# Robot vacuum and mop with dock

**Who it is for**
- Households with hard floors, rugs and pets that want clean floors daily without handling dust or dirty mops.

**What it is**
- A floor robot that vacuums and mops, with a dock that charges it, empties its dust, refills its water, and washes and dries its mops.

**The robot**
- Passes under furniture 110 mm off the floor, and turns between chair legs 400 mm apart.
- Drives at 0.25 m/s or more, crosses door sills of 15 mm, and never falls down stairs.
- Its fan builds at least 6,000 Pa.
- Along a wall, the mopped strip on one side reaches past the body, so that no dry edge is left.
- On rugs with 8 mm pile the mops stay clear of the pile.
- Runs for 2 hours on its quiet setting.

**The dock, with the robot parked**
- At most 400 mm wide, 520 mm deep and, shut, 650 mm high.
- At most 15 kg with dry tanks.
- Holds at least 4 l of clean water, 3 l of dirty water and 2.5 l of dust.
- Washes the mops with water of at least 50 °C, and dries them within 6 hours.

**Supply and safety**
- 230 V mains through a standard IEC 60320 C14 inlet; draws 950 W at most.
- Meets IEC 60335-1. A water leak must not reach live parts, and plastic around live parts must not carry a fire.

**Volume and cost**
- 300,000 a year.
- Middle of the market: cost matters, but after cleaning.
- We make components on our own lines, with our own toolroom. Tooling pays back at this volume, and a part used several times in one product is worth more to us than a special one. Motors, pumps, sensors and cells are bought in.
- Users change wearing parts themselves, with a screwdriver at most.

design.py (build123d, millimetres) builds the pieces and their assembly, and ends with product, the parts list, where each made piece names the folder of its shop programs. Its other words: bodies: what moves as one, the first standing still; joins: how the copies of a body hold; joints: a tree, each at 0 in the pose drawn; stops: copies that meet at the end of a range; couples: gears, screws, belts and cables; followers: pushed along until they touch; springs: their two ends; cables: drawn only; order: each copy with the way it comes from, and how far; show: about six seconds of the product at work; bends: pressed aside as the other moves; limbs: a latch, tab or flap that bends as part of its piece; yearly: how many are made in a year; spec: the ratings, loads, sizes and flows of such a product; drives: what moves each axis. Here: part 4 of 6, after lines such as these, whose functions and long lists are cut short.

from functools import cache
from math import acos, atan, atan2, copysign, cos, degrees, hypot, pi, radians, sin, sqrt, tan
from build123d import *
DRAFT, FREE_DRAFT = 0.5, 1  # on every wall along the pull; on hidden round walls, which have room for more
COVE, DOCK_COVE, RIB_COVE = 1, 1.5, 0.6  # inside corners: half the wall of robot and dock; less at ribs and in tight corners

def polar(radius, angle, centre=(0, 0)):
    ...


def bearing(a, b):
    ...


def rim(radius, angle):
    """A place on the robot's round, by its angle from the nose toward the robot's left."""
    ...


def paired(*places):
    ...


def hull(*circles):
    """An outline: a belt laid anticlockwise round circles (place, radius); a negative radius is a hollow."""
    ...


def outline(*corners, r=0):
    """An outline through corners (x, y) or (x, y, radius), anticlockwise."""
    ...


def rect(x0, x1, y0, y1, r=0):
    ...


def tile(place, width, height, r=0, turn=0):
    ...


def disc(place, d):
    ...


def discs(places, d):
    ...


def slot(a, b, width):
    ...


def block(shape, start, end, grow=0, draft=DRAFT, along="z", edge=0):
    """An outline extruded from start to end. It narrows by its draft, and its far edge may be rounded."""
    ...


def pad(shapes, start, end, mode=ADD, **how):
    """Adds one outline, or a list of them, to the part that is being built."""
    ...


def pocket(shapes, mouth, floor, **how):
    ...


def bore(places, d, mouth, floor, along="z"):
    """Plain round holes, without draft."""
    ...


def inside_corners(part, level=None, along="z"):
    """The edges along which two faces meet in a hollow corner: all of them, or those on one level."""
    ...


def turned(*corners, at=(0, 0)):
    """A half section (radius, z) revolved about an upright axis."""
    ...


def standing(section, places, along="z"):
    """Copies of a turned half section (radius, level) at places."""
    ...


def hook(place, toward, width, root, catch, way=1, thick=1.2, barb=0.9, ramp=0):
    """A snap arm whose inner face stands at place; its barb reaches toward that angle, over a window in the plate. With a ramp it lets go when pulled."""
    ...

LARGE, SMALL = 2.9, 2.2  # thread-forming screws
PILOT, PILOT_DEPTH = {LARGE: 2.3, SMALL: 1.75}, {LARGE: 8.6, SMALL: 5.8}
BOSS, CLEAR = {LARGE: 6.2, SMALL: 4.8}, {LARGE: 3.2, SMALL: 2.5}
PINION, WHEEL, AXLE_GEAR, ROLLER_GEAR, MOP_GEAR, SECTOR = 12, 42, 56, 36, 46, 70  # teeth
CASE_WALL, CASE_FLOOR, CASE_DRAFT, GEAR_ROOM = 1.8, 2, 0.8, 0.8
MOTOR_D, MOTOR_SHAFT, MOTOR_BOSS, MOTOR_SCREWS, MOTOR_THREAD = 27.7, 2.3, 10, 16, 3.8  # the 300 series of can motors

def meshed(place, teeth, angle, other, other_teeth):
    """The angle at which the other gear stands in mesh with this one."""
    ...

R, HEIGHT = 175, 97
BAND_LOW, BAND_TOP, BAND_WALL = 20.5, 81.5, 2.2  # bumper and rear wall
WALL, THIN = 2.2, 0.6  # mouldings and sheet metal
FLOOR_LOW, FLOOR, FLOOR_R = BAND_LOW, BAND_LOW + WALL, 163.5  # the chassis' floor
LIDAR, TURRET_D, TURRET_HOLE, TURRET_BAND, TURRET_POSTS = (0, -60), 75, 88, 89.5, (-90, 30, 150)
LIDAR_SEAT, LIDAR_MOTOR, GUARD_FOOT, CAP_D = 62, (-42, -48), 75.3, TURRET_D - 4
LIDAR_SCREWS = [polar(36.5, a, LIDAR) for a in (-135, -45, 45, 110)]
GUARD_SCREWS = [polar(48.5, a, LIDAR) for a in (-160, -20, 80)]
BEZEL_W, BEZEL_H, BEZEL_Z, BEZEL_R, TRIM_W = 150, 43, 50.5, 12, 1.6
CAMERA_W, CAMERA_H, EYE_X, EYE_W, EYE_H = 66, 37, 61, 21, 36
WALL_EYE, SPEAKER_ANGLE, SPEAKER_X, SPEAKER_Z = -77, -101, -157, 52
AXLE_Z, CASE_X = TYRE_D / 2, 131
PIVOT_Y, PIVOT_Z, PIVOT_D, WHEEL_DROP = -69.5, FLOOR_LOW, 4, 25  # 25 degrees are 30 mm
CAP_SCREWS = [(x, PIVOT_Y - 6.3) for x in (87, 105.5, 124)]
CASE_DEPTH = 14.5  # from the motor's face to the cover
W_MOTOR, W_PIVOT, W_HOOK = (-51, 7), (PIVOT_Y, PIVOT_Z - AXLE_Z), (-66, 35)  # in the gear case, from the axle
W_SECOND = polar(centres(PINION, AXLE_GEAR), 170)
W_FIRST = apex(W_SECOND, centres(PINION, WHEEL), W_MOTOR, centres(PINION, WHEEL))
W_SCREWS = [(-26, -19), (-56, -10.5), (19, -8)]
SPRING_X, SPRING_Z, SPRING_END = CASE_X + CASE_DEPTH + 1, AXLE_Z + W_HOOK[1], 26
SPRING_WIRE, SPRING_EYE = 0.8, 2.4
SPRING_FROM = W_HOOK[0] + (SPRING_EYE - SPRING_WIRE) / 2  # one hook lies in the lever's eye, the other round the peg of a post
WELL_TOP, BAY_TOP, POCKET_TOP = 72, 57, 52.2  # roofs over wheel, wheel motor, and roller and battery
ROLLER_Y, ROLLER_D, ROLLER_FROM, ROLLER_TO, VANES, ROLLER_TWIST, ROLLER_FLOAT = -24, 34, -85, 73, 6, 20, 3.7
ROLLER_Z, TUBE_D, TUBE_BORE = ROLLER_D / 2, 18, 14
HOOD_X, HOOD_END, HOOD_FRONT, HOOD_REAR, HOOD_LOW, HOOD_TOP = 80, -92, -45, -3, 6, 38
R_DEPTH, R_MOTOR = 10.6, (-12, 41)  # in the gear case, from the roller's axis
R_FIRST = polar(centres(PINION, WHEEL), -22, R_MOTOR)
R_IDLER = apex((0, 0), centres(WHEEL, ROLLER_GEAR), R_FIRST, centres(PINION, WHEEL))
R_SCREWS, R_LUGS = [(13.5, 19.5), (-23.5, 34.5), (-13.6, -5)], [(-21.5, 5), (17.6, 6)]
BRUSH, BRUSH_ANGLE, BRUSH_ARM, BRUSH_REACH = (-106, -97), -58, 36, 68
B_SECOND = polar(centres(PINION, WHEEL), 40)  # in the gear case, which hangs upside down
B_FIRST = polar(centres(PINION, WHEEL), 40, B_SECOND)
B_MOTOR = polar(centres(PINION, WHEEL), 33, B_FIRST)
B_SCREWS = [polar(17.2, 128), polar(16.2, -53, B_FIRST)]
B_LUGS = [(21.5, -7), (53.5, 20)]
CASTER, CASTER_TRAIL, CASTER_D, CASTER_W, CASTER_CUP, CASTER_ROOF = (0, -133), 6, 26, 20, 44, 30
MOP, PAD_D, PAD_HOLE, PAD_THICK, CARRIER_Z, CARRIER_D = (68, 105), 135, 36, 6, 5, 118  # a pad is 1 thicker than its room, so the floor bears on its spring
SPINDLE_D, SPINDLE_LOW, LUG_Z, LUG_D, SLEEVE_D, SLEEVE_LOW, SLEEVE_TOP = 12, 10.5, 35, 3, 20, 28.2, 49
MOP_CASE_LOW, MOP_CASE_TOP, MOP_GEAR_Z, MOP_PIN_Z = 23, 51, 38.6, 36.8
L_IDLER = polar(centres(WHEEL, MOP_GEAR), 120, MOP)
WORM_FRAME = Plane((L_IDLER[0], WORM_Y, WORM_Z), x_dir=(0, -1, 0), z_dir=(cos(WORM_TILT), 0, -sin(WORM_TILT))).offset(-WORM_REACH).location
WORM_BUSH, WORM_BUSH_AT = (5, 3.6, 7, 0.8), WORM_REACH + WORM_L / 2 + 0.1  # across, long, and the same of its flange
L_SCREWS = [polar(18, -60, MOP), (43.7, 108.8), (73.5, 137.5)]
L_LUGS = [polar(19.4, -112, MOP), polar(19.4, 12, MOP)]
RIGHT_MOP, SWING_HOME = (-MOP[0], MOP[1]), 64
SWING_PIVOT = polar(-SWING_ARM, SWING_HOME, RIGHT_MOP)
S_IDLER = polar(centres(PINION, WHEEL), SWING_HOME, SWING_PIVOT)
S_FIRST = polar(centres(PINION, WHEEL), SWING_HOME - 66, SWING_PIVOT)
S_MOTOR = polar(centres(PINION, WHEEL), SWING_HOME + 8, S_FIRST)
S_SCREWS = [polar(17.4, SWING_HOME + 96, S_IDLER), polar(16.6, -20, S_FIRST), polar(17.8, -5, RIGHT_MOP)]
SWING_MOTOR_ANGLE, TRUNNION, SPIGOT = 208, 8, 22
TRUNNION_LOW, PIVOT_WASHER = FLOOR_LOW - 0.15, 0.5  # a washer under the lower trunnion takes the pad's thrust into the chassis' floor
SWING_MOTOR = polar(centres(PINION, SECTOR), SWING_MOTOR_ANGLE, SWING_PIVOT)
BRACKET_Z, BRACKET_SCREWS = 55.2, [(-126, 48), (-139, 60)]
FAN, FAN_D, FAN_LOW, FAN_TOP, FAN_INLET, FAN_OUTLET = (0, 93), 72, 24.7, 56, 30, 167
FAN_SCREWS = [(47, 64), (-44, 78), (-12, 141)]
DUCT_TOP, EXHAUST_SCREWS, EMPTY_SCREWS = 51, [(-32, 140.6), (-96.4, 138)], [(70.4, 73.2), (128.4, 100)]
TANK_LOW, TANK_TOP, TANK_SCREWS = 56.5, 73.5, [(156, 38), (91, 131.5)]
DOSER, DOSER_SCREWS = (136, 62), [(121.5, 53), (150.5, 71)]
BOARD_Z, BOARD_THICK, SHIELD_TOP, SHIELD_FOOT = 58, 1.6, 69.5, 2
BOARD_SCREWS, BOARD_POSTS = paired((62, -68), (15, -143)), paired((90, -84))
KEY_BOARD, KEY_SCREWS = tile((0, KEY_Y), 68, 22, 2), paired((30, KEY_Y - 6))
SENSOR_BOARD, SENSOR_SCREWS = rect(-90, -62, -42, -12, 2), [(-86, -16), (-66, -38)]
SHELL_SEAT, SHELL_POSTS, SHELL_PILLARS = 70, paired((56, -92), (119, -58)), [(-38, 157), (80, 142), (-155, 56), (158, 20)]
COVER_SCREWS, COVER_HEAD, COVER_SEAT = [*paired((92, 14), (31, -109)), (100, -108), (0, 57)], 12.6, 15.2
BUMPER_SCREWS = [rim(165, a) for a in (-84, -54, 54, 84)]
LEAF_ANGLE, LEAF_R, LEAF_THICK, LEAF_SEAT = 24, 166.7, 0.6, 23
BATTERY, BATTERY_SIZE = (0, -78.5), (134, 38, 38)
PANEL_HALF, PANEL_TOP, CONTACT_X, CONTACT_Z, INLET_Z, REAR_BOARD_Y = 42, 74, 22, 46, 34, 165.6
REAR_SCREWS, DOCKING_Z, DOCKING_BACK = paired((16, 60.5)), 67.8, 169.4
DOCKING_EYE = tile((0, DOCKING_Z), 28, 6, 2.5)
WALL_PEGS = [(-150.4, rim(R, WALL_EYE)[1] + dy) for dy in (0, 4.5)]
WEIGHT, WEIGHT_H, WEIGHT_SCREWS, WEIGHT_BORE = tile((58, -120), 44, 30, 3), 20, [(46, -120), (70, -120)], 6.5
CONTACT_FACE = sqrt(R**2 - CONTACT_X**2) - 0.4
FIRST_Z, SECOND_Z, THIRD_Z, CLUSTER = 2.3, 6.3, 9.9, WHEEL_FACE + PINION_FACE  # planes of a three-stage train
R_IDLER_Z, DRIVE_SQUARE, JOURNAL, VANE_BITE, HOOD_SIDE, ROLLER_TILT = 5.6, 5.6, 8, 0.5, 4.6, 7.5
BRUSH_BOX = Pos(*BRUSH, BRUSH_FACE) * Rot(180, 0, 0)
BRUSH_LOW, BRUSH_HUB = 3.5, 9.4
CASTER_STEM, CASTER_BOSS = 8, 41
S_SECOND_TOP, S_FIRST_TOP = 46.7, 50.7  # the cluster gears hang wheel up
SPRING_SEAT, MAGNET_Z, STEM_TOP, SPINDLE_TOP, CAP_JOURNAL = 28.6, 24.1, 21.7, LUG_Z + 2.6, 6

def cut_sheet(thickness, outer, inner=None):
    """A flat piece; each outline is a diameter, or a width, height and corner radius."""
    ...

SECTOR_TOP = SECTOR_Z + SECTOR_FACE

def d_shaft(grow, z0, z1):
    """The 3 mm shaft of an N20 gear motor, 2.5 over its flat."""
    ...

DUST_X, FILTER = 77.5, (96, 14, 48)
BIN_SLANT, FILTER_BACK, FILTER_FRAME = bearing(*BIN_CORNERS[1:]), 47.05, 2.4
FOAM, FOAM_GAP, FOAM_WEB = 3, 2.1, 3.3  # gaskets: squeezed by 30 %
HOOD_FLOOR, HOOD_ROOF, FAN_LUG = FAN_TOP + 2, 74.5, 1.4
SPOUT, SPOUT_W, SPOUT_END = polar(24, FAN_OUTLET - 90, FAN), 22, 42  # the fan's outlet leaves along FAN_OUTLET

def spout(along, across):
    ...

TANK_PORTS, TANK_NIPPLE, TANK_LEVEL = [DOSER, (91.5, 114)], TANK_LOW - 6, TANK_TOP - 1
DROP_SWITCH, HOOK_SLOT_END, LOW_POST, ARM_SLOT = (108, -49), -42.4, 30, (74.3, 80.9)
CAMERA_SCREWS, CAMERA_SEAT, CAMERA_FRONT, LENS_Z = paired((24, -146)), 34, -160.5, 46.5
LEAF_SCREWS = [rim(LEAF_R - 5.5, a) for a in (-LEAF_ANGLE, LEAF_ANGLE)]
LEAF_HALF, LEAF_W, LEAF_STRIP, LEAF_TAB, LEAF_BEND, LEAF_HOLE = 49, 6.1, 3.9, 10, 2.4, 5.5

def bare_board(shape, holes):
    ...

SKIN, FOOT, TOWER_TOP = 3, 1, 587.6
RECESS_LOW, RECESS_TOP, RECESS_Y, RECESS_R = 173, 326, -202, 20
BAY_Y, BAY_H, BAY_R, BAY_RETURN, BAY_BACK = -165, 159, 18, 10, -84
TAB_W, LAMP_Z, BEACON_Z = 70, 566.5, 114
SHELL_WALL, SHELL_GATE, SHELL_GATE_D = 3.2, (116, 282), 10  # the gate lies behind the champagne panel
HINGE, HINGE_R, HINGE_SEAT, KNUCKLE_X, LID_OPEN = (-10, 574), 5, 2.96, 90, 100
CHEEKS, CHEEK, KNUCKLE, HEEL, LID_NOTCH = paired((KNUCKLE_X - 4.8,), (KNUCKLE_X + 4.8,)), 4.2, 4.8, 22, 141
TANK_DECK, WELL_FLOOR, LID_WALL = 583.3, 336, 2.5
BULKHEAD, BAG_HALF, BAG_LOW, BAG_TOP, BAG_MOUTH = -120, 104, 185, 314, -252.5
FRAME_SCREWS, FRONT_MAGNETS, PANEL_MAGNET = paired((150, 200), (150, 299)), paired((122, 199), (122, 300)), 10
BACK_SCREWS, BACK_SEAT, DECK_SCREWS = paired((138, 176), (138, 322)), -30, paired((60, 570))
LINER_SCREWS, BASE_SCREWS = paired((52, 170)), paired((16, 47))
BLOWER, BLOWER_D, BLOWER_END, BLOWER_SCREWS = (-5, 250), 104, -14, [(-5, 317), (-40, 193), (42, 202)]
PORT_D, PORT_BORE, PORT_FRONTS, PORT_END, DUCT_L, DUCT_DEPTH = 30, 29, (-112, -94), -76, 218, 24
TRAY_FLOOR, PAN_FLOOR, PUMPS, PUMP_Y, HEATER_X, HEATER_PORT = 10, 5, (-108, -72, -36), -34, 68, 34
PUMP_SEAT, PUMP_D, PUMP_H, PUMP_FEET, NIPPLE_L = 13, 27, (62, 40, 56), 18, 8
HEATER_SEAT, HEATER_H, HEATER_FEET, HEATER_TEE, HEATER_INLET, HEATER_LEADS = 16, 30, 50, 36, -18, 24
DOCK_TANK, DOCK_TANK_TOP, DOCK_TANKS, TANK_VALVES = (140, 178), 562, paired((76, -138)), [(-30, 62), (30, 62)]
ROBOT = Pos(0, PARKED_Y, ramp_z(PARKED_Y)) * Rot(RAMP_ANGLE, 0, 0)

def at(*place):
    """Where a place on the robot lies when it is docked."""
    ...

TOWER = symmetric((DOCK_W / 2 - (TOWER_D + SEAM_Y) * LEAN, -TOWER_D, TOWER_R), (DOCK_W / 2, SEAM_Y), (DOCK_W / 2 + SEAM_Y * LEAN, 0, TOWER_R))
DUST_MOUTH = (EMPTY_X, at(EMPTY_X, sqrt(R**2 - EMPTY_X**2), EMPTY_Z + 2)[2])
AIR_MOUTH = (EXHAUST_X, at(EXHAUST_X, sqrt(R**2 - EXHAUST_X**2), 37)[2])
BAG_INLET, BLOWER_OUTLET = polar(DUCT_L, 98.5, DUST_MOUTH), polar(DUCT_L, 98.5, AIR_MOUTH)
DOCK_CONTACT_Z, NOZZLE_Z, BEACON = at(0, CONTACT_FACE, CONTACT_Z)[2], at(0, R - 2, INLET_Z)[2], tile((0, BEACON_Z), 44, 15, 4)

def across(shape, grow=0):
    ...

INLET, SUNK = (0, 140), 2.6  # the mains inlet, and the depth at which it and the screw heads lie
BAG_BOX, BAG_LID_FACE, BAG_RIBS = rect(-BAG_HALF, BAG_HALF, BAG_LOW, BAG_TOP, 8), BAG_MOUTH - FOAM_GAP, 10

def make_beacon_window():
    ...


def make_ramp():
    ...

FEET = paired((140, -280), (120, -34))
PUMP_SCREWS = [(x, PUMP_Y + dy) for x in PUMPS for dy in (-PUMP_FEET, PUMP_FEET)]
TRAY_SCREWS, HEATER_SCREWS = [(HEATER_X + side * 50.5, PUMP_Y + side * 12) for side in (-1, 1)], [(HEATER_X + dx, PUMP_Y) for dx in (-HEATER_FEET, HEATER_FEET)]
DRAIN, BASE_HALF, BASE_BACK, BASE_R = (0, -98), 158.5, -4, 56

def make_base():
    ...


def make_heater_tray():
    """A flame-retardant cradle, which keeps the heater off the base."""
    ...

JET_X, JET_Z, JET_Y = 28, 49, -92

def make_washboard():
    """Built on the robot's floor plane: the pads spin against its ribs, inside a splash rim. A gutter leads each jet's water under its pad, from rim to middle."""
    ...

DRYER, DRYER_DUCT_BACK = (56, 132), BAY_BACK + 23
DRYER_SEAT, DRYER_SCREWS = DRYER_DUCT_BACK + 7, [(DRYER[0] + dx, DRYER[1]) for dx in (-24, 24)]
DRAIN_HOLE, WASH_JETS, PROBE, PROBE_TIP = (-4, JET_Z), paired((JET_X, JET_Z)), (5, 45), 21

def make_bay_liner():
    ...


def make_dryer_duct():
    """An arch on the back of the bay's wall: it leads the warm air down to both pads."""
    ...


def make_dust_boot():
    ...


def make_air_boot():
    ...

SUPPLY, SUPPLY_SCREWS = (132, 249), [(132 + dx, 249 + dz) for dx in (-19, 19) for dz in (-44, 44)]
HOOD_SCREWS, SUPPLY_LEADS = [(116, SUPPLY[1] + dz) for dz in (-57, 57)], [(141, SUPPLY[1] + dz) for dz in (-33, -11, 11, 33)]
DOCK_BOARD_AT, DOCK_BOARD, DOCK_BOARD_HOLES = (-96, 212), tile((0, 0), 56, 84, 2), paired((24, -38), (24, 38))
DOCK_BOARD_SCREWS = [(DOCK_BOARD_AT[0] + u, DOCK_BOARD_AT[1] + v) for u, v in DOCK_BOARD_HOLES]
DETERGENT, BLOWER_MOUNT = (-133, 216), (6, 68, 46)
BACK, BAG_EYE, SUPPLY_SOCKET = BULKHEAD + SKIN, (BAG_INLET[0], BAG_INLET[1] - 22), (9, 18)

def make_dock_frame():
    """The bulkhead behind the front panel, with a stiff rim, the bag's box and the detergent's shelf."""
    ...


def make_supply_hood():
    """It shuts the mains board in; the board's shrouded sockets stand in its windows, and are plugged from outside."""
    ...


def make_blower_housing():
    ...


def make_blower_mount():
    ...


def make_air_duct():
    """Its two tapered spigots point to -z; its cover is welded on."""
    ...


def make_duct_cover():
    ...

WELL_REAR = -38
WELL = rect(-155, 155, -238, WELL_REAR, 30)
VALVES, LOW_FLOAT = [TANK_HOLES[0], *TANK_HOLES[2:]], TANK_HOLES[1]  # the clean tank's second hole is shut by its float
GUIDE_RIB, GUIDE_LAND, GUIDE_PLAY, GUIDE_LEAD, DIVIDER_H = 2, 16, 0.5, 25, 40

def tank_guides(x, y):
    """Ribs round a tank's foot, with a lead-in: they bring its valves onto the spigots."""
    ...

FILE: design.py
def make_tank_deck():
    """A spigot under each valve of the tanks pushes it open."""
    under, (y, z), wall = TANK_DECK - SKIN, HINGE, WELL_REAR + 1.5
    knuckle = outline((wall, under + 1), (wall, z - 12), (y + HINGE_R - 0.8, z - HINGE_R, 3.5), (y + HINGE_R - 0.5, under + 1))
    with BuildPart() as deck:
        pad(TOWER, under, TANK_DECK, grow=-SHELL_WALL - 0.3)
        pocket([rect(x - CHEEK / 2 - 0.4, x + CHEEK / 2 + 0.4, y - 8, 0) for x, in CHEEKS], under, TANK_DECK, draft=-DRAFT)
        pad(WELL, under, WELL_FLOOR - SKIN, grow=SKIN, edge=DOCK_COVE + SKIN)
        fillet(inside_corners(deck.part, under), DOCK_COVE)
        add([across(knuckle) & block(tile((x, -20), KNUCKLE - 0.2, 40), under + 1, z - 13) for x in (KNUCKLE_X, -KNUCKLE_X)])
        pocket(WELL, TANK_DECK, WELL_FLOOR)
        pad(slot((0, -228), (0, -48), SKIN), WELL_FLOOR, WELL_FLOOR + DIVIDER_H)
        fillet(inside_corners(deck.part, WELL_FLOOR), DOCK_COVE)
        add([stub for place in DOCK_TANKS for stub in tank_guides(*place)])
        bore(VALVES, 11, WELL_FLOOR, WELL_FLOOR - 0.6)
        pad(discs(VALVES, 6), WELL_FLOOR - 0.6, WELL_FLOOR + 5.4, edge=0.6)
        pad(discs(VALVES, 4.6), WELL_FLOOR - SKIN, WELL_FLOOR - 11)
        pad([tile((LOW_FLOAT[0] + dx, LOW_FLOAT[1]), 1.6, 12) for dx in (-11, 11)], WELL_FLOOR - SKIN, WELL_FLOOR - SKIN - 4)  # the level sensor sits between these
        pocket(discs(VALVES, 3), WELL_FLOOR + 5.4, WELL_FLOOR - 11)
        pad([rect(x - 3.3, x + 3.3, -SUNK - 10.2, -SUNK - SKIN) for x, _ in DECK_SCREWS], under, 565)
        for x in (KNUCKLE_X, -KNUCKLE_X):
            bore([HINGE], HINGE_SEAT, x - KNUCKLE / 2, x + KNUCKLE / 2, "x")
        bore(DECK_SCREWS, PILOT[LARGE], 0, -SUNK - 11, "y")
    return deck.part


TANK_R, TANK_WALL, PIPE_D, PIPE_BORE, PIPE_L = 26, 2.8, 14, 10, 198
TANK_PLAN = tile((0, 0), *DOCK_TANK, TANK_R)
TANK_LID_LOW, TANK_CATCH = DOCK_TANK_TOP + FOAM_GAP, DOCK_TANK_TOP - 18
TANK_SEAL = (FOAM, *((DOCK_TANK[0] + 2 * grow, DOCK_TANK[1] + 2 * grow, TANK_R + grow) for grow in (2.4, -TANK_WALL - 0.25)))
FLOAT_Y, LEVEL_Z = 73, 522
WELL_BACK = WELL_REAR + SKIN - (TANK_DECK - SKIN - LEVEL_Z) * tan(radians(DRAFT)) + 0.06


def make_dock_tank():
    low = WELL_FLOOR + 3
    with BuildPart() as tank:
        pad(TANK_PLAN, DOCK_TANK_TOP, low, edge=4)
        pad(TANK_PLAN, DOCK_TANK_TOP - 2.4, DOCK_TANK_TOP, grow=2.6, draft=0)
        pad([tile((x, side * DOCK_TANK[1] / 2), 2.4, 5.2) for x in range(-12, 13, 6) for side in (1, -1)], DOCK_TANK_TOP - 2.4, TANK_CATCH)  # the lid's clips catch under these
        pocket(TANK_PLAN, DOCK_TANK_TOP, low + TANK_WALL, grow=-TANK_WALL, edge=1.5)
        pad([tile((x, y), 30, 2) for x in (-35, 35) for y in (-70, 78)], low, WELL_FLOOR)
        bore(TANK_VALVES, PIPE_BORE, low, low + TANK_WALL)
    return tank.part


def make_stand_pipe():
    """It leads the suction, or the dirty water, to the top of the dirty tank."""
    with BuildPart() as pipe:
        pad(disc((0, 0), PIPE_D), 0, PIPE_L, draft=0)
        bore([(0, 0)], PIPE_BORE, 0, PIPE_L)
    return pipe.part


def make_tank_seal():
    return cut_sheet(*TANK_SEAL)


HANDLE, HANDLE_H, TANK_LID_TOP = (132, 24), 9, TANK_LID_LOW + 2.5


def make_tank_lid():
    low, top, dish = TANK_LID_LOW, TANK_LID_TOP, tile((0, 0), 96, 108, 12)
    with BuildPart() as lid:
        pad(TANK_PLAN, low, top, grow=3)
        pad([tile((0, side * (DOCK_TANK[1] / 2 + 3)), 48, 9, 1) for side in (1, -1)], low, top)
        pad(TANK_PLAN, low, low - 6, grow=-TANK_WALL - 0.3)  # the seal lies round this rim
        fillet(inside_corners(lid.part, low), RIB_COVE)
        pocket(TANK_PLAN, low - 6, low, grow=-TANK_WALL - 1.9)
        pad(dish, low, low - 22.4, grow=2.4, draft=12, edge=COVE + 2.4)  # room for the fingers under the handle
        pocket(dish, top, low - 20, grow=0.4, draft=12, edge=COVE)
        fillet(inside_corners(lid.part, low), COVE)
        pad([tile((x, y), 10, 1.4) for x, in paired((HANDLE[0] / 2 - 9,)) for y in (-8.8, 8.8)], top, top + 1.5)  # locate the handle for welding
        bore([(0, FLOAT_Y)], 2, top, low)  # the clean tank's vent; on the dirty tank the float's flange shuts it
        for side in (1, -1):
            hook((0, side * (DOCK_TANK[1] / 2 + 2.9)), -90 * side, 30, low, TANK_CATCH - 0.05, -1, thick=2, barb=1.6)
    return lid.part

def make_tank_handle():
    """A ribbed bridge across the lid's dish."""
    plan, top = tile((0, 0), *HANDLE, 4), TANK_LID_TOP + HANDLE_H
    with BuildPart() as handle:
        pad(plan, TANK_LID_TOP, top, edge=2.5)
        pocket([tile((0, y), HANDLE[0] - 4.6, 5.4, 1.5) for y in (-7, 0, 7)], TANK_LID_TOP, top - 2.4, edge=COVE)
        pad([tile((0, 4 * k), 90, 1.4) for k in range(-2, 3)], top, top + 0.6)
    return handle.part


# ---------------------------------------------------------------- bought parts, drawn from outside
def pan_screw(d, length, head_d, head_h, pointed):
    end = [(d * 0.1, -length), (d / 2, 0.8 * d - length)] if pointed else [(d * 0.38, -length), (d / 2, 0.12 * d - length)]
    with BuildPart() as screw:
        add(turned((0, -length), *end, (d / 2, 0), (head_d / 2, 0), (head_d / 2, head_h * 0.55), (head_d * 0.32, head_h), (0, head_h)))
        pocket([tile((0, 0), head_d * 0.5, d * 0.2, turn=a) for a in (0, 90)], head_h, head_h * 0.45, draft=0)
    return screw.part


def make_large_screw():
    return pan_screw(LARGE, 9.5, 5.5, 2.4, True)


def make_small_screw():
    return pan_screw(SMALL, 6.5, 4.2, 1.83, True)


def make_board_screw():
    return pan_screw(SMALL, 8, 4.2, 1.83, True)


def make_motor_screw():
    return pan_screw(2.5, 5, 5, 2.1, False)


def make_swing_motor_screw():
    return pan_screw(1.6, 4, 3.2, 1.3, False)


def round_part(*corners):
    with BuildPart() as part:
        add(turned(*corners))
    return part.part


def dowel(d, length):
    return round_part((0, 0), (d * 0.4, 0), (d / 2, d / 10), (d / 2, length - d / 10), (d * 0.4, length), (0, length))


def ring(inner, outer, length):
    return round_part((inner / 2, 0), (outer / 2, 0), (outer / 2, length), (inner / 2, length))


WHEEL_COIL, MOP_COIL = (SPRING_WIRE, 7, SPRING_END - SPRING_FROM), (0.55, 7.4, SLEEVE_TOP - SPRING_SEAT)  # wire, outside, fitted length


def coil(wire, outer, length):
    return ring(outer - 2 * wire, outer, length)


def magnet(d):
    return round_part((0, 0), (d / 2 - 0.15, 0), (d / 2, 0.2), (d / 2, 2.8), (d / 2 - 0.15, 3), (0, 3))


def make_foot():
    return round_part((0, -3), (4.2, -3), (5, 0), (0, 0))


def can_motor(length, encoder=0):
    """Its face lies on z = 0, with two M2.5 threads along x."""
    with BuildPart() as motor:
        pad(disc((0, 0), MOTOR_D), -length, 0, draft=0, edge=0.9)
        pad(disc((0, 0), MOTOR_BOSS), 0, 2, draft=0)
        pad(disc((0, 0), 24 if encoder else 9), -length, -length - (encoder or 2), draft=0)
        if not encoder:
            pad([tile((x, 0), 0.5, 2.8) for x in (-10.5, 10.5)], -length, -length - 3, draft=0)
        bore([(0, 0)], MOTOR_SHAFT + 0.06, 2, -8)
        bore(paired((MOTOR_SCREWS / 2, 0)), 2.5, 0, -MOTOR_THREAD)
    return motor.part


def motor_shaft(length):
    return round_part((0, -8), (MOTOR_SHAFT / 2, -8), (MOTOR_SHAFT / 2, length - 0.2), (MOTOR_SHAFT / 2 - 0.2, length), (0, length))


def make_worm_bush():
    outer, length, flange, thick = WORM_BUSH
    inner = MOTOR_SHAFT / 2 + 0.02
    return round_part((inner, 0), (flange / 2, 0), (flange / 2, thick), (outer / 2, thick), (outer / 2, length), (inner, length))


def make_swing_motor():
    with BuildPart() as motor:
        pad(tile((0, 0), 12, 10), 0, -9, draft=0)
        add(block(disc((0, 0), 12), -9, -24, draft=0) & block(tile((0, 0), 12, 10), -9, -24, draft=0))
        pad(tile((0, 0), 12, 10, 1), -24, -29, draft=0)
        pad(disc((0, 0), 4), 0, 0.8, draft=0)
        bore([(0, 0)], 3.06, 0.8, -5)
        bore(paired((4.5, 0)), 1.6, 0, -2.6)
    return motor.part


def make_swing_motor_shaft():
    with BuildPart() as shaft:
        pad(disc((0, 0), 3), -5, 2, draft=0)
        add(d_shaft(0, 2, 10))
    return shaft.part


def make_fan():
    with BuildPart() as fan:
        pad(disc(FAN, FAN_D), FAN_LOW, FAN_TOP, draft=0, edge=2)
        pad(disc(FAN, FAN_INLET + 4), FAN_TOP, HOOD_FLOOR, draft=0)
        pad(tile(spout(SPOUT_END / 2, 0), SPOUT_END, SPOUT_W, turn=FAN_OUTLET), 29, DUCT_TOP - 2.2, draft=0)
        bore([FAN], FAN_D - 4, 37, FAN_TOP - 2)
        pocket(tile(spout(SPOUT_END / 2 + 1, 0), SPOUT_END, SPOUT_W - 3, turn=FAN_OUTLET), 30.5, DUCT_TOP - 3.7, draft=0)
        bore([FAN], FAN_INLET, FAN_TOP - 2, HOOD_FLOOR)
        bore([FAN], 3.06, 37, 29)
    return fan.part


def make_impeller():
    with BuildPart() as impeller:
        add(turned((0, 29), (1.5, 29), (1.5, 43), (26, 43), (26, 44), (5, 45), (0, 50)))
        pad([tile(polar(17, a), 17, 1, turn=a + 35) for a in range(0, 360, 40)], 43.5, 52, draft=0)
    return impeller.part


LIDAR_TOP, LIDAR_HEAD_D = 78, 61


def make_lidar():
    with BuildPart() as lidar:
        pad(hull((LIDAR, 32), (LIDAR_MOTOR, 13)), LIDAR_SEAT, 74.5, draft=0)
        pad(disc(LIDAR, 63), 74.5, LIDAR_TOP, draft=0)
        pad(disc(LIDAR_MOTOR, 24.4), LIDAR_SEAT, 55.5, draft=0)
        pad([slot(p, polar(28, bearing(LIDAR, p), LIDAR), 6) for p in LIDAR_SCREWS], LIDAR_SEAT, LIDAR_SEAT + 1.5, draft=0)
        bore(LIDAR_SCREWS, CLEAR[SMALL], LIDAR_SEAT, LIDAR_SEAT + 1.5)
        bore([LIDAR], 20.1, LIDAR_TOP, LIDAR_TOP - 7)
    return lidar.part


def make_lidar_head():
    with BuildPart() as head:
        add(turned((0, LIDAR_TOP - 7), (10, LIDAR_TOP - 7), (10, LIDAR_TOP + 0.6), (LIDAR_HEAD_D / 2, LIDAR_TOP + 0.6), (LIDAR_HEAD_D / 2, 92), (LIDAR_HEAD_D / 2 - 1, 93), (0, 93)))
        pocket([slot((x - 3, 85.5), (x + 3, 85.5), 7) for x in (-10, 10)], -32, -22, draft=0, along="y")  # laser and lens
    return head.part


def make_camera():
    with BuildPart() as camera:
        pad(tile((0, 50), 42, 28, 3), CAMERA_FRONT + 2, CAMERA_FRONT + 10, draft=0, along="y")
        pad(tile((0, 59.5), 58, 10, 3), CAMERA_FRONT, CAMERA_FRONT + 10, draft=0, along="y")  # lamps
        lasers = paired((EYE_X - 2, BEZEL_Z))  # the line lasers, behind the eye windows
        pad([slot((side * 19, CAMERA_FRONT + 7), (side * (EYE_X - 2), CAMERA_FRONT + 13), 5) for side in (1, -1)], BEZEL_Z - 4, BEZEL_Z + 4, draft=0)
        pad(discs(lasers, 10), CAMERA_FRONT + 17, CAMERA_FRONT + 6.5, draft=0, along="y")
        bore(lasers, 5, CAMERA_FRONT + 6.5, CAMERA_FRONT + 7.5, "y")
        pad(disc((0, LENS_Z), 12), CAMERA_FRONT + 2, CAMERA_FRONT - 1, draft=0, along="y")
        bore([(0, LENS_Z)], 7, CAMERA_FRONT - 1, CAMERA_FRONT, "y")
        pocket([tile((x, 59.5), 18, 6, 1) for x in (-16, 16)], CAMERA_FRONT, CAMERA_FRONT + 0.8, draft=0, along="y")
        pad([rect(-21, 21, CAMERA_FRONT + 4, CAMERA_FRONT + 10), *(slot(p, (p[0] * 0.8, CAMERA_FRONT + 7.5), 6) for p in CAMERA_SCREWS)], CAMERA_SEAT, CAMERA_SEAT + 2, draft=0)
        bore(CAMERA_SCREWS, CLEAR[SMALL], CAMERA_SEAT, CAMERA_SEAT + 2)
    return camera.part


def brick(length, width, height, r=1):
    with BuildPart() as unit:
        pad(tile((0, 0), length, width, r), 0, height, draft=0)
    return unit.part


def make_cliff_sensor():
    with BuildPart() as sensor:
        pad(tile((0, 0), 18, 8, 1), 0, WALL, draft=0)
        pad(tile((0, 0), 20, 10, 1), WALL, WALL + 6, draft=0)
        bore([(-4.5, 0), (4.5, 0)], 5, 0, 1)
    return sensor.part


def make_docking_eye():
    """Two receivers that steer on the dock's beacon, and the sender that talks to it, behind a dark pane."""
    with BuildPart() as eye:
        pad(tile((0, DOCKING_Z), 34, 7, 1), DOCKING_BACK, DOCKING_BACK + 1.8, draft=0, along="y")
        pad(DOCKING_EYE, DOCKING_BACK + 1.8, R - 1, draft=0, along="y")
    return eye.part


def make_wall_sensor():
    """It hangs on the wheel bay by a lug with two holes, beside the slot of the spring's lever."""
    y = rim(R, WALL_EYE)[1]
    with BuildPart() as sensor:
        pad(tile((y, BEZEL_Z), 16, 20, 1), -152, -161, draft=0, along="x")
        pad(rect(-153, -148.3, y - 7, y + 7, 0.5), BAY_TOP + WALL, BEZEL_Z + 10, draft=0)
        bore(WALL_PEGS, 2.1, BAY_TOP + WALL, BEZEL_Z + 10)
    return sensor.part


def make_battery_socket():
    """Its flange lies under z = 0, and its barbs over the roof of the plug's bay."""
    with BuildPart() as plug:
        pad(tile((0, 0), 6, 10.4, 0.5), -7, 8, draft=0)
        pad(tile((0, 0), 8.4, 12.8, 1), -1.2, 0, draft=0)
        pad([tile((0, side * 5.2), 3, 1.2) for side in (1, -1)], WALL, WALL + 3, draft=0)
        pocket(tile((0, 0), 4, 9), -7, -1.5, draft=0)
    return plug.part


def make_carpet_sensor():
    return round_part((0, -7), (7, -7), (7, WALL), (8.5, WALL), (8.5, WALL + 4), (0, WALL + 4))


def make_light_barrier():
    with BuildPart() as sensor:
        pad(tile((0, 0), 11, 4.5), 0, 8.5, draft=0)
        pocket(tile((0, 0), 3.4, 5), 0, 6.5, draft=0)
    return sensor.part


PLUNGER, PLUNGER_Z, PLUNGER_L, PLUNGER_TRAVEL = (0, W_MOTOR[0] - DROP_SWITCH[1]), AXLE_Z + W_MOTOR[1] + MOTOR_D / 2, 14, 10


def make_drop_switch():
    """It opens in the last millimetre of its travel, when the wheel has dropped 24."""
    with BuildPart() as switch:
        pad(tile((0, 0), 5.8, 12.8), BAY_TOP + 0.3, BAY_TOP + WALL, draft=0)
        pad(tile((0, 0), 8, 15), BAY_TOP + WALL, BAY_TOP + 14.5, draft=0)
        bore([PLUNGER], 2.1, BAY_TOP, PLUNGER_Z + PLUNGER_L)
    return switch.part


def make_drop_plunger():
    """Pressed in, it lies on the wheel's motor."""
    return round_part((0, 0), (0.5, 0), (1, 0.5), (1, PLUNGER_L), (0, PLUNGER_L))


def make_battery():
    """Eight 18650 cells, two by two and end to end, with their protection board in a shrink sleeve."""
    length, width, height = BATTERY_SIZE
    with BuildPart() as pack:
        pad(tile((0, height / 2), width, height, 9.2), -length / 2, length / 2, draft=0, along="x")
    return pack.part


def make_speaker():
    return round_part((0, 0), (7, 0), (7, 2), (14, 3.6), (14, 5), (12, 5), (4, 3.6), (0, 4.2))


def make_filter():
    """Its frame stands proud of the pleats at the back, so that all of them reach the bin's outlet."""
    length, depth, height = FILTER
    with BuildPart() as pleats:
        pad(rect(-length / 2, length / 2, -depth, 0), 0, height, draft=0)
        pocket(rect(FILTER_FRAME - length / 2, length / 2 - FILTER_FRAME, -4, 0), FILTER_FRAME, height - FILTER_FRAME, draft=0)
        pocket([tile((2 * k, -depth if k % 2 else -4), 1.5, 19) for k in range(-22, 23)], FILTER_FRAME, height - FILTER_FRAME, draft=0)
    return pleats.part


def barbed(d, root, tip):
    """The half section of a hose nipple."""
    barb = tip + (3 if root > tip else -3)
    return [(0, root), (d / 2, root), (d / 2, barb), (d / 2 + 0.35, barb), (d / 2 - 0.2, tip), (0, tip)]


def pump(height):
    """It stands on two feet, with its hose nipples on top."""
    feet_places = [(0, -PUMP_FEET), (0, PUMP_FEET)]
    with BuildPart() as unit:
        pad(disc((0, 0), PUMP_D), 0, height, draft=0, edge=1)
        pad(slot(*feet_places, 8), 0, 2, draft=0)
        add(standing(barbed(4, height, height + NIPPLE_L), paired((PUMP_D / 4, 0))))
        bore(feet_places, CLEAR[LARGE], 0, 2)
    return unit.part


DOSER_OUTLETS = [(DOSER[1] + dy, 45) for dy in (-2.5, 2.5)]


def make_dosing_pump():
    """The tank's outlet plugs into the rubber-lined socket on its top; one outlet serves each pad."""
    with BuildPart() as unit:
        pad(disc(DOSER, 20), LOW_POST, 48, draft=0, edge=1)
        pad(slot(*DOSER_SCREWS, 8), LOW_POST, LOW_POST + 2, draft=0)
        pad(disc(DOSER, 7), 48, TANK_LOW - 1, draft=0)
        bore([DOSER], 3.2, TANK_LOW - 1, TANK_NIPPLE - 0.5)
        pad(discs(DOSER_OUTLETS, 2.4), DOSER[0], DOSER[0] - 13, draft=0, along="x")
        bore(DOSER_SCREWS, CLEAR[LARGE], LOW_POST, LOW_POST + 2)
    return unit.part


FUNNEL = 2.3  # the depth of the valve's mouth


def make_fill_valve():
    """Its funnel gathers the dock's nozzle."""
    with BuildPart() as valve:
        add(turned((1.5 + FUNNEL, 0), (4.45, 0), (4.45, 2.35), (5.5, 2.35), (5.5, 3.5), (3, 3.5), (3, 11), (0, 11), (0, 9.5), (1.5, 9.5), (1.5, FUNNEL)))
        add(standing(barbed(2.6, 2, 10), [(0, 8.5)], "x"))
        bore([(0, 8.5)], 1.5, 0, 10, "x")
    return valve.part


def make_nozzle():
    """It is buttoned into the bay's wall, from z = 0; the funnel of the robot's valve centres and squeezes its tip."""
    tip = at(0, R - 0.2 - FUNNEL, INLET_Z)[1] + 0.3 - BAY_BACK
    return round_part((0.8, tip), (2.2, tip), (5, -1.5), (5, 0), (4.12, 0), (4.12, SKIN), (5.5, SKIN), (5.5, 4.6), (1.7, 4.6), (1.7, 10.1), (0.8, 10.1))


VALVE_RING = (5.5, 1.5, 2)  # bore, cord, and its level in the cup


def make_tank_valve():
    """The O-ring in its cup seals on the deck's spigot."""
    return round_part((3.7, 0), (5.4, 0), (5.4, 3.6), (4.95, 3.6), (4.95, 15.5), (4.6, 16), (2, 16), (2, 7), (3.25, 7), (3.25, 3), (4.2, 3), (4.2, 1), (3.25, 1), (3.25, 0.45))


def make_valve_ring():
    inside, cord, level = VALVE_RING
    with BuildPart() as seal:
        with Locations((0, 0, level)):
            Torus((inside + cord) / 2, cord / 2)
    return seal.part


def make_charging_pin():
    """Its flange lies on z = 0; the robot presses its plunger in by half of its 4 mm."""
    tip = at(0, CONTACT_FACE, CONTACT_Z)[1] + 0.15 - BAY_BACK
    return round_part((0, tip), (1.5, tip), (2.5, tip + 1), (2.5, -3.9), (3.5, -3.9), (3.5, -1.5), (4.5, -1.5), (4.5, 0), (3.5, 0), (3.5, 4.1), (3.1, 4.5), (1, 4.5), (1, 9.1), (0, 9.1))


def make_blower():
    end = BLOWER_END - BACK - 4
    with BuildPart() as blower:
        add(turned((21, 0), (BLOWER_D / 2 - 6, 0), (BLOWER_D / 2, 6), (BLOWER_D / 2, 38), (37, 42), (37, end - 3), (34, end), (0, end), (0, 22), (21, 22)))
        pocket([tile(polar(32, a), 44, 12, turn=a) for a in range(0, 360, 60)], 10, 22, draft=0)
    return blower.part


def make_water_heater():
    with BuildPart() as heater:
        pad(tile((0, 0), 108, 12, 3), 0, 2, draft=0)
        pad(tile((0, 0), 84, 28, 4), 0, HEATER_H, draft=0)
        add(standing(barbed(4, HEATER_H, HEATER_H + NIPPLE_L), [(HEATER_INLET, 0)]))
        pad(disc((-HEATER_PORT, 0), 8), HEATER_H, HEATER_TEE + 4, draft=0)  # a tee, with a nipple for each wash jet
        add(standing(barbed(4, 0, -11), [(-HEATER_PORT, HEATER_TEE)], "y") + standing(barbed(4, -HEATER_PORT, -HEATER_PORT - 11), [(0, HEATER_TEE)], "x"))
        pad(tile((HEATER_LEADS, 0), 30, 22, 3), HEATER_H, HEATER_H + 8, draft=0)  # the cover of terminals and thermostat, away from the hoses
        bore(paired((HEATER_FEET, 0)), CLEAR[LARGE], 0, 2)
    return heater.part


def make_wash_jet():
    """An elbow that is buttoned into the bay's wall, from z = 0; its mouth points to +y."""
    reach = JET_Y - BAY_BACK
    with BuildPart() as jet:
        add(turned((0, reach - 2.6), (2.6, reach - 2.6), (2.6, -1.5), (4, -1.5), (4, 0), (3.1, 0), (3.1, SKIN), (4, SKIN), (3, SKIN + 1.5), (2, SKIN + 1.5), (2, SKIN + 8), (0, SKIN + 8)))
        pad(disc((0, reach), 4.4), 0, 7, draft=0, along="y")
        bore([(0, 0)], 2.6, SKIN + 8, reach - 1.4)
        bore([(0, reach)], 2.4, 7, 0, "y")
    return jet.part


def make_tray_probe():
    """Its two pins hang into the wash tray, and are wetted before the tray runs over."""
    with BuildPart() as probe:
        pad(tile((0, 0), 8, 7, 1), 0, -5, draft=0)
        pad(disc((0, 0), 4), 0, SKIN + 2, draft=0)
        pad(discs(paired((2.2, -3)), 1.5), 0, PROBE[1] - PROBE_TIP, draft=0, along="y")
    return probe.part


def make_bag_sensor():
    return round_part((0, -SKIN), (2.5, -SKIN), (2.5, 0), (4, 0), (4, 6), (0, 6))


def make_dryer():
    with BuildPart() as dryer:
        pad(tile((0, 0), 41, 46, 3), -6.8, 26, draft=0)
        pad(slot((-24, 0), (24, 0), 8), 0, 2, draft=0)
        bore(paired((24, 0)), CLEAR[LARGE], 0, 2)
        pocket([tile((0, 6 * k), 34, 4) for k in range(-3, 4)], -6.8, 26, draft=0)
    return dryer.part


def make_power_board():
    with BuildPart() as supply:
        pad(tile((0, 0), 46, 96, 1), 0, 1.6, draft=0)
        pad([tile((0, 0), 26, 24), tile((0, 30), 24, 16), tile((-8, -30), 13, 20), tile((8, -30), 13, 20)], 1.6, 20, draft=0)
        pad([tile((x - SUPPLY[0], z - SUPPLY[1]), *SUPPLY_SOCKET, 0.5) for x, z in SUPPLY_LEADS], 1.6, 26, draft=0)  # sockets
        bore([(x - SUPPLY[0], z - SUPPLY[1]) for x, z in SUPPLY_SCREWS], 2.7, 0, 1.6)
    return supply.part


def make_dock_board():
    return bare_board(DOCK_BOARD, [(DOCK_BOARD_HOLES, 2.7)])


def make_mains_inlet():
    """IEC 60320 C14, snap-in; its flange lies on z = 0."""
    with BuildPart() as inlet:
        pad(tile((0, 0), 22.5, 30.5, 2), 0, 2.5, draft=0)
        pad(tile((0, 0), 20, 27.4, 1), 0, -20, draft=0)
        pad([tile((0, side * 13.7), 6, 1.4) for side in (1, -1)], -SKIN, -SKIN - 4, draft=0)
        pocket(tile((0, 0), 16.3, 24.3, 3), 2.5, -15, draft=0)
        pad([tile(p, 4, 2) for p in ((2, -7), (-2, 0), (2, 7))], -24, -2, draft=0)
    return inlet.part


def make_dust_bag():
    with BuildPart() as bag:
        pad(rect(-BAG_HALF + 2, BAG_HALF - 2, BAG_LOW + 1, BAG_TOP - 2, 14), BULKHEAD - 6, BAG_LID_FACE + BAG_RIBS, draft=0, along="y", edge=10)
        pocket(rect(-BAG_HALF + 3, BAG_HALF - 3, BAG_LOW + 2, BAG_TOP - 3, 13), BULKHEAD - 7, BAG_LID_FACE + BAG_RIBS + 1, draft=0, along="y", edge=9)
        pad(tile(BAG_INLET, 42, 48, 4), BULKHEAD - 4, BULKHEAD - 6, draft=0, along="y")  # card collar
        bore([BAG_INLET], PORT_D - 1, BULKHEAD - 2, BULKHEAD - 8, "y")
    return bag.part


def make_strainer():
    return round_part((0, 0), (7.6, 0), (8.25, 0.8), (8.25, 9), (2.2, 11), (2.2, 16), (0, 16))


def make_detergent_cartridge():
    x, z = DETERGENT
    with BuildPart() as bottle:
        pad(tile((x, -168), 35, 92, 4), z - 7, z + 71, draft=0)
        pad(disc(DETERGENT, 7), -123, BACK + 3.3, draft=0, along="y")
    return bottle.part


def make_float():
    return round_part((0, 0), (4, 0), (4, -3), (3, -3), (3, -32), (11, -32), (11, -66), (0, -66))


def make_low_float():
    """Its foot plugs a hole in the tank's floor; its magnet sinks toward the sensor when the tank is empty."""
    return round_part((0, -TANK_WALL), (4.95, -TANK_WALL), (4.95, 0), (8, 0), (8, 1.5), (2.5, 1.5), (2.5, 6), (10, 6), (10, 16), (2.5, 16), (2.5, 18), (0, 18))


# ---------------------------------------------------------------- places
def seat(place, level, facing="+z"):
    """A place on a face that looks along an axis; the part's z points that way."""
    u, v = place
    point = {"x": (level, u, v), "y": (u, level, v), "z": (u, v, level)}[facing[1]]
    turn = {"+z": (0, 0, 0), "-z": (180, 0, 0), "+y": (-90, 0, 0), "-y": (90, 0, 0), "+x": (0, 90, 0), "-x": (0, -90, 0)}[facing]
    return Location(point, turn)


def seats(frame, places, level, facing="+z"):
    return [frame * seat(place, level, facing) for place in places]


def spun(place, z, angle):
    return Pos(*place, z) * Rot(0, 0, angle)


def train(*stages):
    """Angles of gears in mesh, from the output (at 0) back to the motor; a stage is (place, teeth toward the output, teeth toward the motor)."""
    angles = [0]
    for (place, _, teeth), (other, other_teeth, _) in zip(stages, stages[1:]):
        angles.append(meshed(place, teeth, angles[-1], other, other_teeth))
    return angles


def handed(side, *places):
    return [(side * u, v) for u, v in places]


SIDES, WORLD = (1, -1), Location()
WHEEL_BOX = {side: ROBOT * Plane((side * CASE_X, 0, AXLE_Z), x_dir=(0, side, 0), z_dir=(side, 0, 0)).location for side in SIDES}
ROLLER_AXIS = ROBOT * Plane((0, ROLLER_Y, ROLLER_Z), x_dir=(0, 1, 0), z_dir=(1, 0, 0)).location
ROLLER_BOX, SIDE_BOX = ROLLER_AXIS * Pos(0, 0, HOOD_X), ROBOT * BRUSH_BOX
MOPS, FLIP = [MOP, RIGHT_MOP], Rot(180, 0, 0)
WORM_AXIS = ROBOT * WORM_FRAME

wheel_gears = {side: handed(side, W_SECOND, W_FIRST, W_MOTOR) for side in SIDES}
wheel_angles = {side: train(((0, 0), 0, AXLE_GEAR), (a, PINION, WHEEL), (b, PINION, WHEEL), (c, PINION, 0)) for side, (a, b, c) in wheel_gears.items()}
roller_angles = train(((0, 0), 0, ROLLER_GEAR), (R_IDLER, WHEEL, WHEEL), (R_FIRST, PINION, WHEEL), (R_MOTOR, PINION, 0))
brush_angles = train(((0, 0), 0, WHEEL), (B_SECOND, PINION, WHEEL), (B_FIRST, PINION, WHEEL), (B_MOTOR, PINION, 0))
right_angles = train((RIGHT_MOP, 0, MOP_GEAR), (S_IDLER, WHEEL, WHEEL), (SWING_PIVOT, PINION, WHEEL), (S_FIRST, PINION, WHEEL), (S_MOTOR, PINION, 0))
left_idler_angle = 90  # a tooth points at the worm
left_mop_angle = meshed(L_IDLER, WHEEL, left_idler_angle, MOP, MOP_GEAR)
swing_pinion_angle = meshed(SWING_PIVOT, SECTOR, SWING_MOTOR_ANGLE, SWING_MOTOR, PINION)

mop_places = [ROBOT * spun(MOP, 0, left_mop_angle), ROBOT * spun(RIGHT_MOP, 0, 0)]
wheel_motors = [WHEEL_BOX[s] * spun(wheel_gears[s][2], 0, bearing(wheel_gears[s][2], wheel_gears[s][1]) + 90) for s in SIDES]
roller_motor = ROLLER_BOX * spun(R_MOTOR, 0, bearing(R_MOTOR, R_FIRST) + 90)
brush_motor = SIDE_BOX * spun(B_MOTOR, 0, bearing(B_MOTOR, B_FIRST) + 90)
right_motor = ROBOT * spun(S_MOTOR, MOP_CASE_TOP + CASE_FLOOR, bearing(S_MOTOR, S_FIRST) + 90) * FLIP
brush_place = ROBOT * spun(BRUSH, 0, 0)
pinions = [*(WHEEL_BOX[s] * spun(wheel_gears[s][2], FIRST_Z, wheel_angles[s][3]) for s in SIDES), ROLLER_BOX * spun(R_MOTOR, FIRST_Z, roller_angles[3]),
           SIDE_BOX * spun(B_MOTOR, FIRST_Z, brush_angles[3]), ROBOT * spun(S_MOTOR, S_FIRST_TOP, right_angles[4]) * FLIP]
clusters = [*(WHEEL_BOX[s] * spun(wheel_gears[s][k], z, wheel_angles[s][k + 1]) for s in SIDES for k, z in ((1, FIRST_Z), (0, SECOND_Z))),
            ROLLER_BOX * spun(R_FIRST, FIRST_Z, roller_angles[2]),
            SIDE_BOX * spun(B_FIRST, FIRST_Z, brush_angles[2]), SIDE_BOX * spun(B_SECOND, SECOND_Z, brush_angles[1]),
            ROBOT * spun(S_FIRST, S_FIRST_TOP, right_angles[3]) * FLIP, ROBOT * spun(SWING_PIVOT, S_SECOND_TOP, right_angles[2]) * FLIP]
idlers = [ROLLER_BOX * spun(R_IDLER, R_IDLER_Z, roller_angles[1]), ROBOT * spun(L_IDLER, MOP_GEAR_Z, left_idler_angle), ROBOT * spun(S_IDLER, MOP_GEAR_Z, right_angles[1])]
long_pins = [*(place for s in SIDES for place in seats(WHEEL_BOX[s], wheel_gears[s][1::-1], 0.25)), *seats(SIDE_BOX, [B_FIRST, B_SECOND], 0.25), *seats(SIDE_BOX, [(0, 0)], 2),
             *seats(ROBOT, [L_IDLER, S_IDLER, SWING_PIVOT, S_FIRST], MOP_PIN_Z)]
ducts = [seat(mouth, PORT_END, "+y") * Rot(0, 0, -bearing(mouth, end)) for mouth, end in ((DUST_MOUTH, BAG_INLET), (AIR_MOUTH, BLOWER_OUTLET))]
tanks = [Pos(*place) for place in DOCK_TANKS]
DOCK_BOARD_PLACE = Plane((DOCK_BOARD_AT[0], BACK + 7, DOCK_BOARD_AT[1]), x_dir=(-1, 0, 0), z_dir=(0, 1, 0)).location
COVER_TOP, MOP_COVER_TOP = CASE_DEPTH + CASE_FLOOR, MOP_CASE_TOP + CASE_FLOOR

SCREWS = {  # by size, then by what they hold
    "Screw 2.9": {
        "pivot caps": seats(ROBOT, paired(*CAP_SCREWS), PIVOT_Z - 2.2, "-z"),
        "brush unit": seats(SIDE_BOX, B_LUGS, COVER_TOP),
        "caster": seats(ROBOT, [CASTER], CASTER_BOSS + 1.1),
        "left mop": seats(ROBOT, L_LUGS, FLOOR_LOW, "-z"),
        "left carrier": seats(ROBOT, [MOP], STEM_TOP),
        "right carrier": seats(ROBOT, [RIGHT_MOP], STEM_TOP),
        "swing bracket": seats(ROBOT, BRACKET_SCREWS, BRACKET_Z + 2),
        "fan": seats(ROBOT, FAN_SCREWS, HOOD_FLOOR + FAN_LUG),
        "exhaust": seats(ROBOT, EXHAUST_SCREWS, FLOOR_LOW, "-z"),
        "dust duct": seats(ROBOT, EMPTY_SCREWS, FLOOR_LOW, "-z"),
        "doser": seats(ROBOT, DOSER_SCREWS, LOW_POST + 2),
        "weight": seats(ROBOT, WEIGHT_SCREWS, FLOOR + WEIGHT_H + 0.8),
        "water tank": seats(ROBOT, TANK_SCREWS, TANK_LOW + 2),
        "top shell": seats(ROBOT, SHELL_POSTS + SHELL_PILLARS, SHELL_SEAT + 2),
        "bottom cover": seats(ROBOT, COVER_SCREWS, COVER_HEAD, "-z"),
        "pumps": seats(WORLD, PUMP_SCREWS + TRAY_SCREWS, PUMP_SEAT + 2),
        "heater": seats(WORLD, HEATER_SCREWS, HEATER_SEAT + 2),
        "dryer": seats(WORLD, DRYER_SCREWS, DRYER_SEAT + 2, "+y"),
        "base": seats(WORLD, BASE_SCREWS, BAY_BACK + 9, "+y"),
        "liner": seats(WORLD, LINER_SCREWS, BACK + 2.5, "+y"),
        "blower": seats(WORLD, BLOWER_SCREWS, BACK + 2.5, "+y"),
        "tower": seats(WORLD, FRAME_SCREWS, RECESS_Y, "-y"),
        "back": seats(WORLD, BACK_SCREWS, BACK_SEAT + 2.2, "+y") + seats(WORLD, DECK_SCREWS, -SUNK, "+y")},

    "Screw 2.2": {
        "left wheel": seats(WHEEL_BOX[1], W_SCREWS, COVER_TOP),
        "right wheel": seats(WHEEL_BOX[-1], handed(-1, *W_SCREWS), COVER_TOP),
        "roller cover": seats(ROLLER_BOX, R_SCREWS, R_DEPTH + CASE_FLOOR),
        "roller case": seats(ROLLER_BOX, R_LUGS, CASE_FLOOR),
        "brush cover": seats(SIDE_BOX, B_SCREWS, COVER_TOP),
        "brush": seats(ROBOT, [BRUSH], BRUSH_LOW + 2, "-z"),
        "left mop cover": seats(ROBOT, L_SCREWS, MOP_COVER_TOP),
        "swing cover": seats(ROBOT, S_SCREWS, MOP_COVER_TOP),
        "sector": seats(ROBOT, [SWING_PIVOT], SECTOR_TOP + 0.5),
        "leaves": seats(ROBOT, LEAF_SCREWS, LEAF_SEAT + LEAF_W + 2 * LEAF_THICK),
        "strip": seats(ROBOT, BUMPER_SCREWS, BAND_LOW - 2, "-z"),
        "camera": seats(ROBOT, CAMERA_SCREWS, CAMERA_SEAT + 2),
        "key board": seats(ROBOT, KEY_SCREWS, SHIELD_TOP + BOARD_THICK),
        "sensor board": seats(ROBOT, SENSOR_SCREWS, BOARD_Z + BOARD_THICK),
        "rear board": seats(ROBOT, REAR_SCREWS, REAR_BOARD_Y, "-y"),
        "lidar": seats(ROBOT, LIDAR_SCREWS, LIDAR_SEAT + 1.5),
        "turret": seats(ROBOT, GUARD_SCREWS, GUARD_FOOT + 1.7),
        "supply hood": seats(WORLD, HOOD_SCREWS, BACK + 2, "+y"),
        "dock boards": seats(WORLD, SUPPLY_SCREWS + DOCK_BOARD_SCREWS, BACK + 7 + BOARD_THICK, "+y"),
        "swing pivot": seats(ROBOT, [SWING_PIVOT], TRUNNION_LOW - PIVOT_WASHER, "-z")},
    "Board screw": {"main board": seats(ROBOT, BOARD_SCREWS, BOARD_Z + BOARD_THICK + SHIELD_FOOT)},
    "Motor screw": {name: seats(motor, paired((MOTOR_SCREWS / 2, 0)), CASE_FLOOR) for name, motor in (
        ("left wheel motor", wheel_motors[0]), ("right wheel motor", wheel_motors[1]), ("roller motor", roller_motor), ("brush motor", brush_motor),
        ("left mop motor", WORM_AXIS), ("right mop motor", right_motor))},
}


def copies(places, part):
    return [place * part for place in places]


def screw_places(size):
    return [place for group in SCREWS[size].values() for place in group]


if __name__ == "__main__":
    assembly = Compound(children=[
        WORLD * make_base(),  # Base-1
        WORLD * make_ramp(),  # Ramp-1
        *copies(seats(WORLD, FEET, 3), make_foot()),  # Foot
        ROBOT * make_washboard(),  # Washboard-1
        WORLD * make_bay_liner(),  # Bay liner-1
        WORLD * make_dust_boot(),  # Dust boot-1
        WORLD * make_air_boot(),  # Air boot-1
        WORLD * make_beacon_window(),  # Beacon window-1
        seat((0, BEACON_Z), BAY_BACK + SKIN + 1.5, "+y") * brick(50, 19, 6),  # Beacon-1
        *copies(seats(WORLD, paired((CONTACT_X, DOCK_CONTACT_Z)), BAY_BACK, "+y"), make_charging_pin()),  # Charging pin
        seat((0, NOZZLE_Z), BAY_BACK, "+y") * make_nozzle(),  # Refill nozzle-1
        *copies(seats(WORLD, WASH_JETS, BAY_BACK, "+y"), make_wash_jet()),  # Wash jet
        seat(PROBE, BAY_BACK, "+y") * make_tray_probe(),  # Tray probe-1
        WORLD * make_dryer_duct(),  # Dryer duct-1
        seat(DRYER, DRYER_SEAT, "+y") * make_dryer(),  # Dryer-1
        Pos(PUMPS[0], PUMP_Y, PUMP_SEAT) * pump(PUMP_H[0]),  # Drain pump-1
        Pos(PUMPS[1], PUMP_Y, PUMP_SEAT) * pump(PUMP_H[1]),  # Detergent pump-1
        Pos(PUMPS[2], PUMP_Y, PUMP_SEAT) * pump(PUMP_H[2]),  # Clean water pump-1
        WORLD * make_heater_tray(),  # Heater tray-1
        Pos(HEATER_X, PUMP_Y, HEATER_SEAT) * make_water_heater(),  # Water heater-1
        Pos(*DRAIN, TRAY_FLOOR) * make_strainer(),  # Strainer-1
        WORLD * make_dock_frame(),  # Dock frame-1
        *copies(seats(WORLD, [BLOWER], BACK, "+y") + seats(WORLD, [BLOWER], BLOWER_END + 4, "-y"), make_blower_mount()),  # Blower mount
        seat(BLOWER, BACK + 4, "+y") * make_blower(),  # Blower-1
        WORLD * make_blower_housing(),  # Blower housing-1
        *copies(ducts, make_air_duct()),  # Air duct
        *copies(ducts, make_duct_cover()),  # Duct cover
        seat(SUPPLY, BACK + 7, "+y") * make_power_board(),  # Power board-1
        DOCK_BOARD_PLACE * make_dock_board(),  # Dock board-1
        WORLD * make_supply_hood(),  # Supply hood-1
        WORLD * make_dust_bag(),  # Dust bag-1
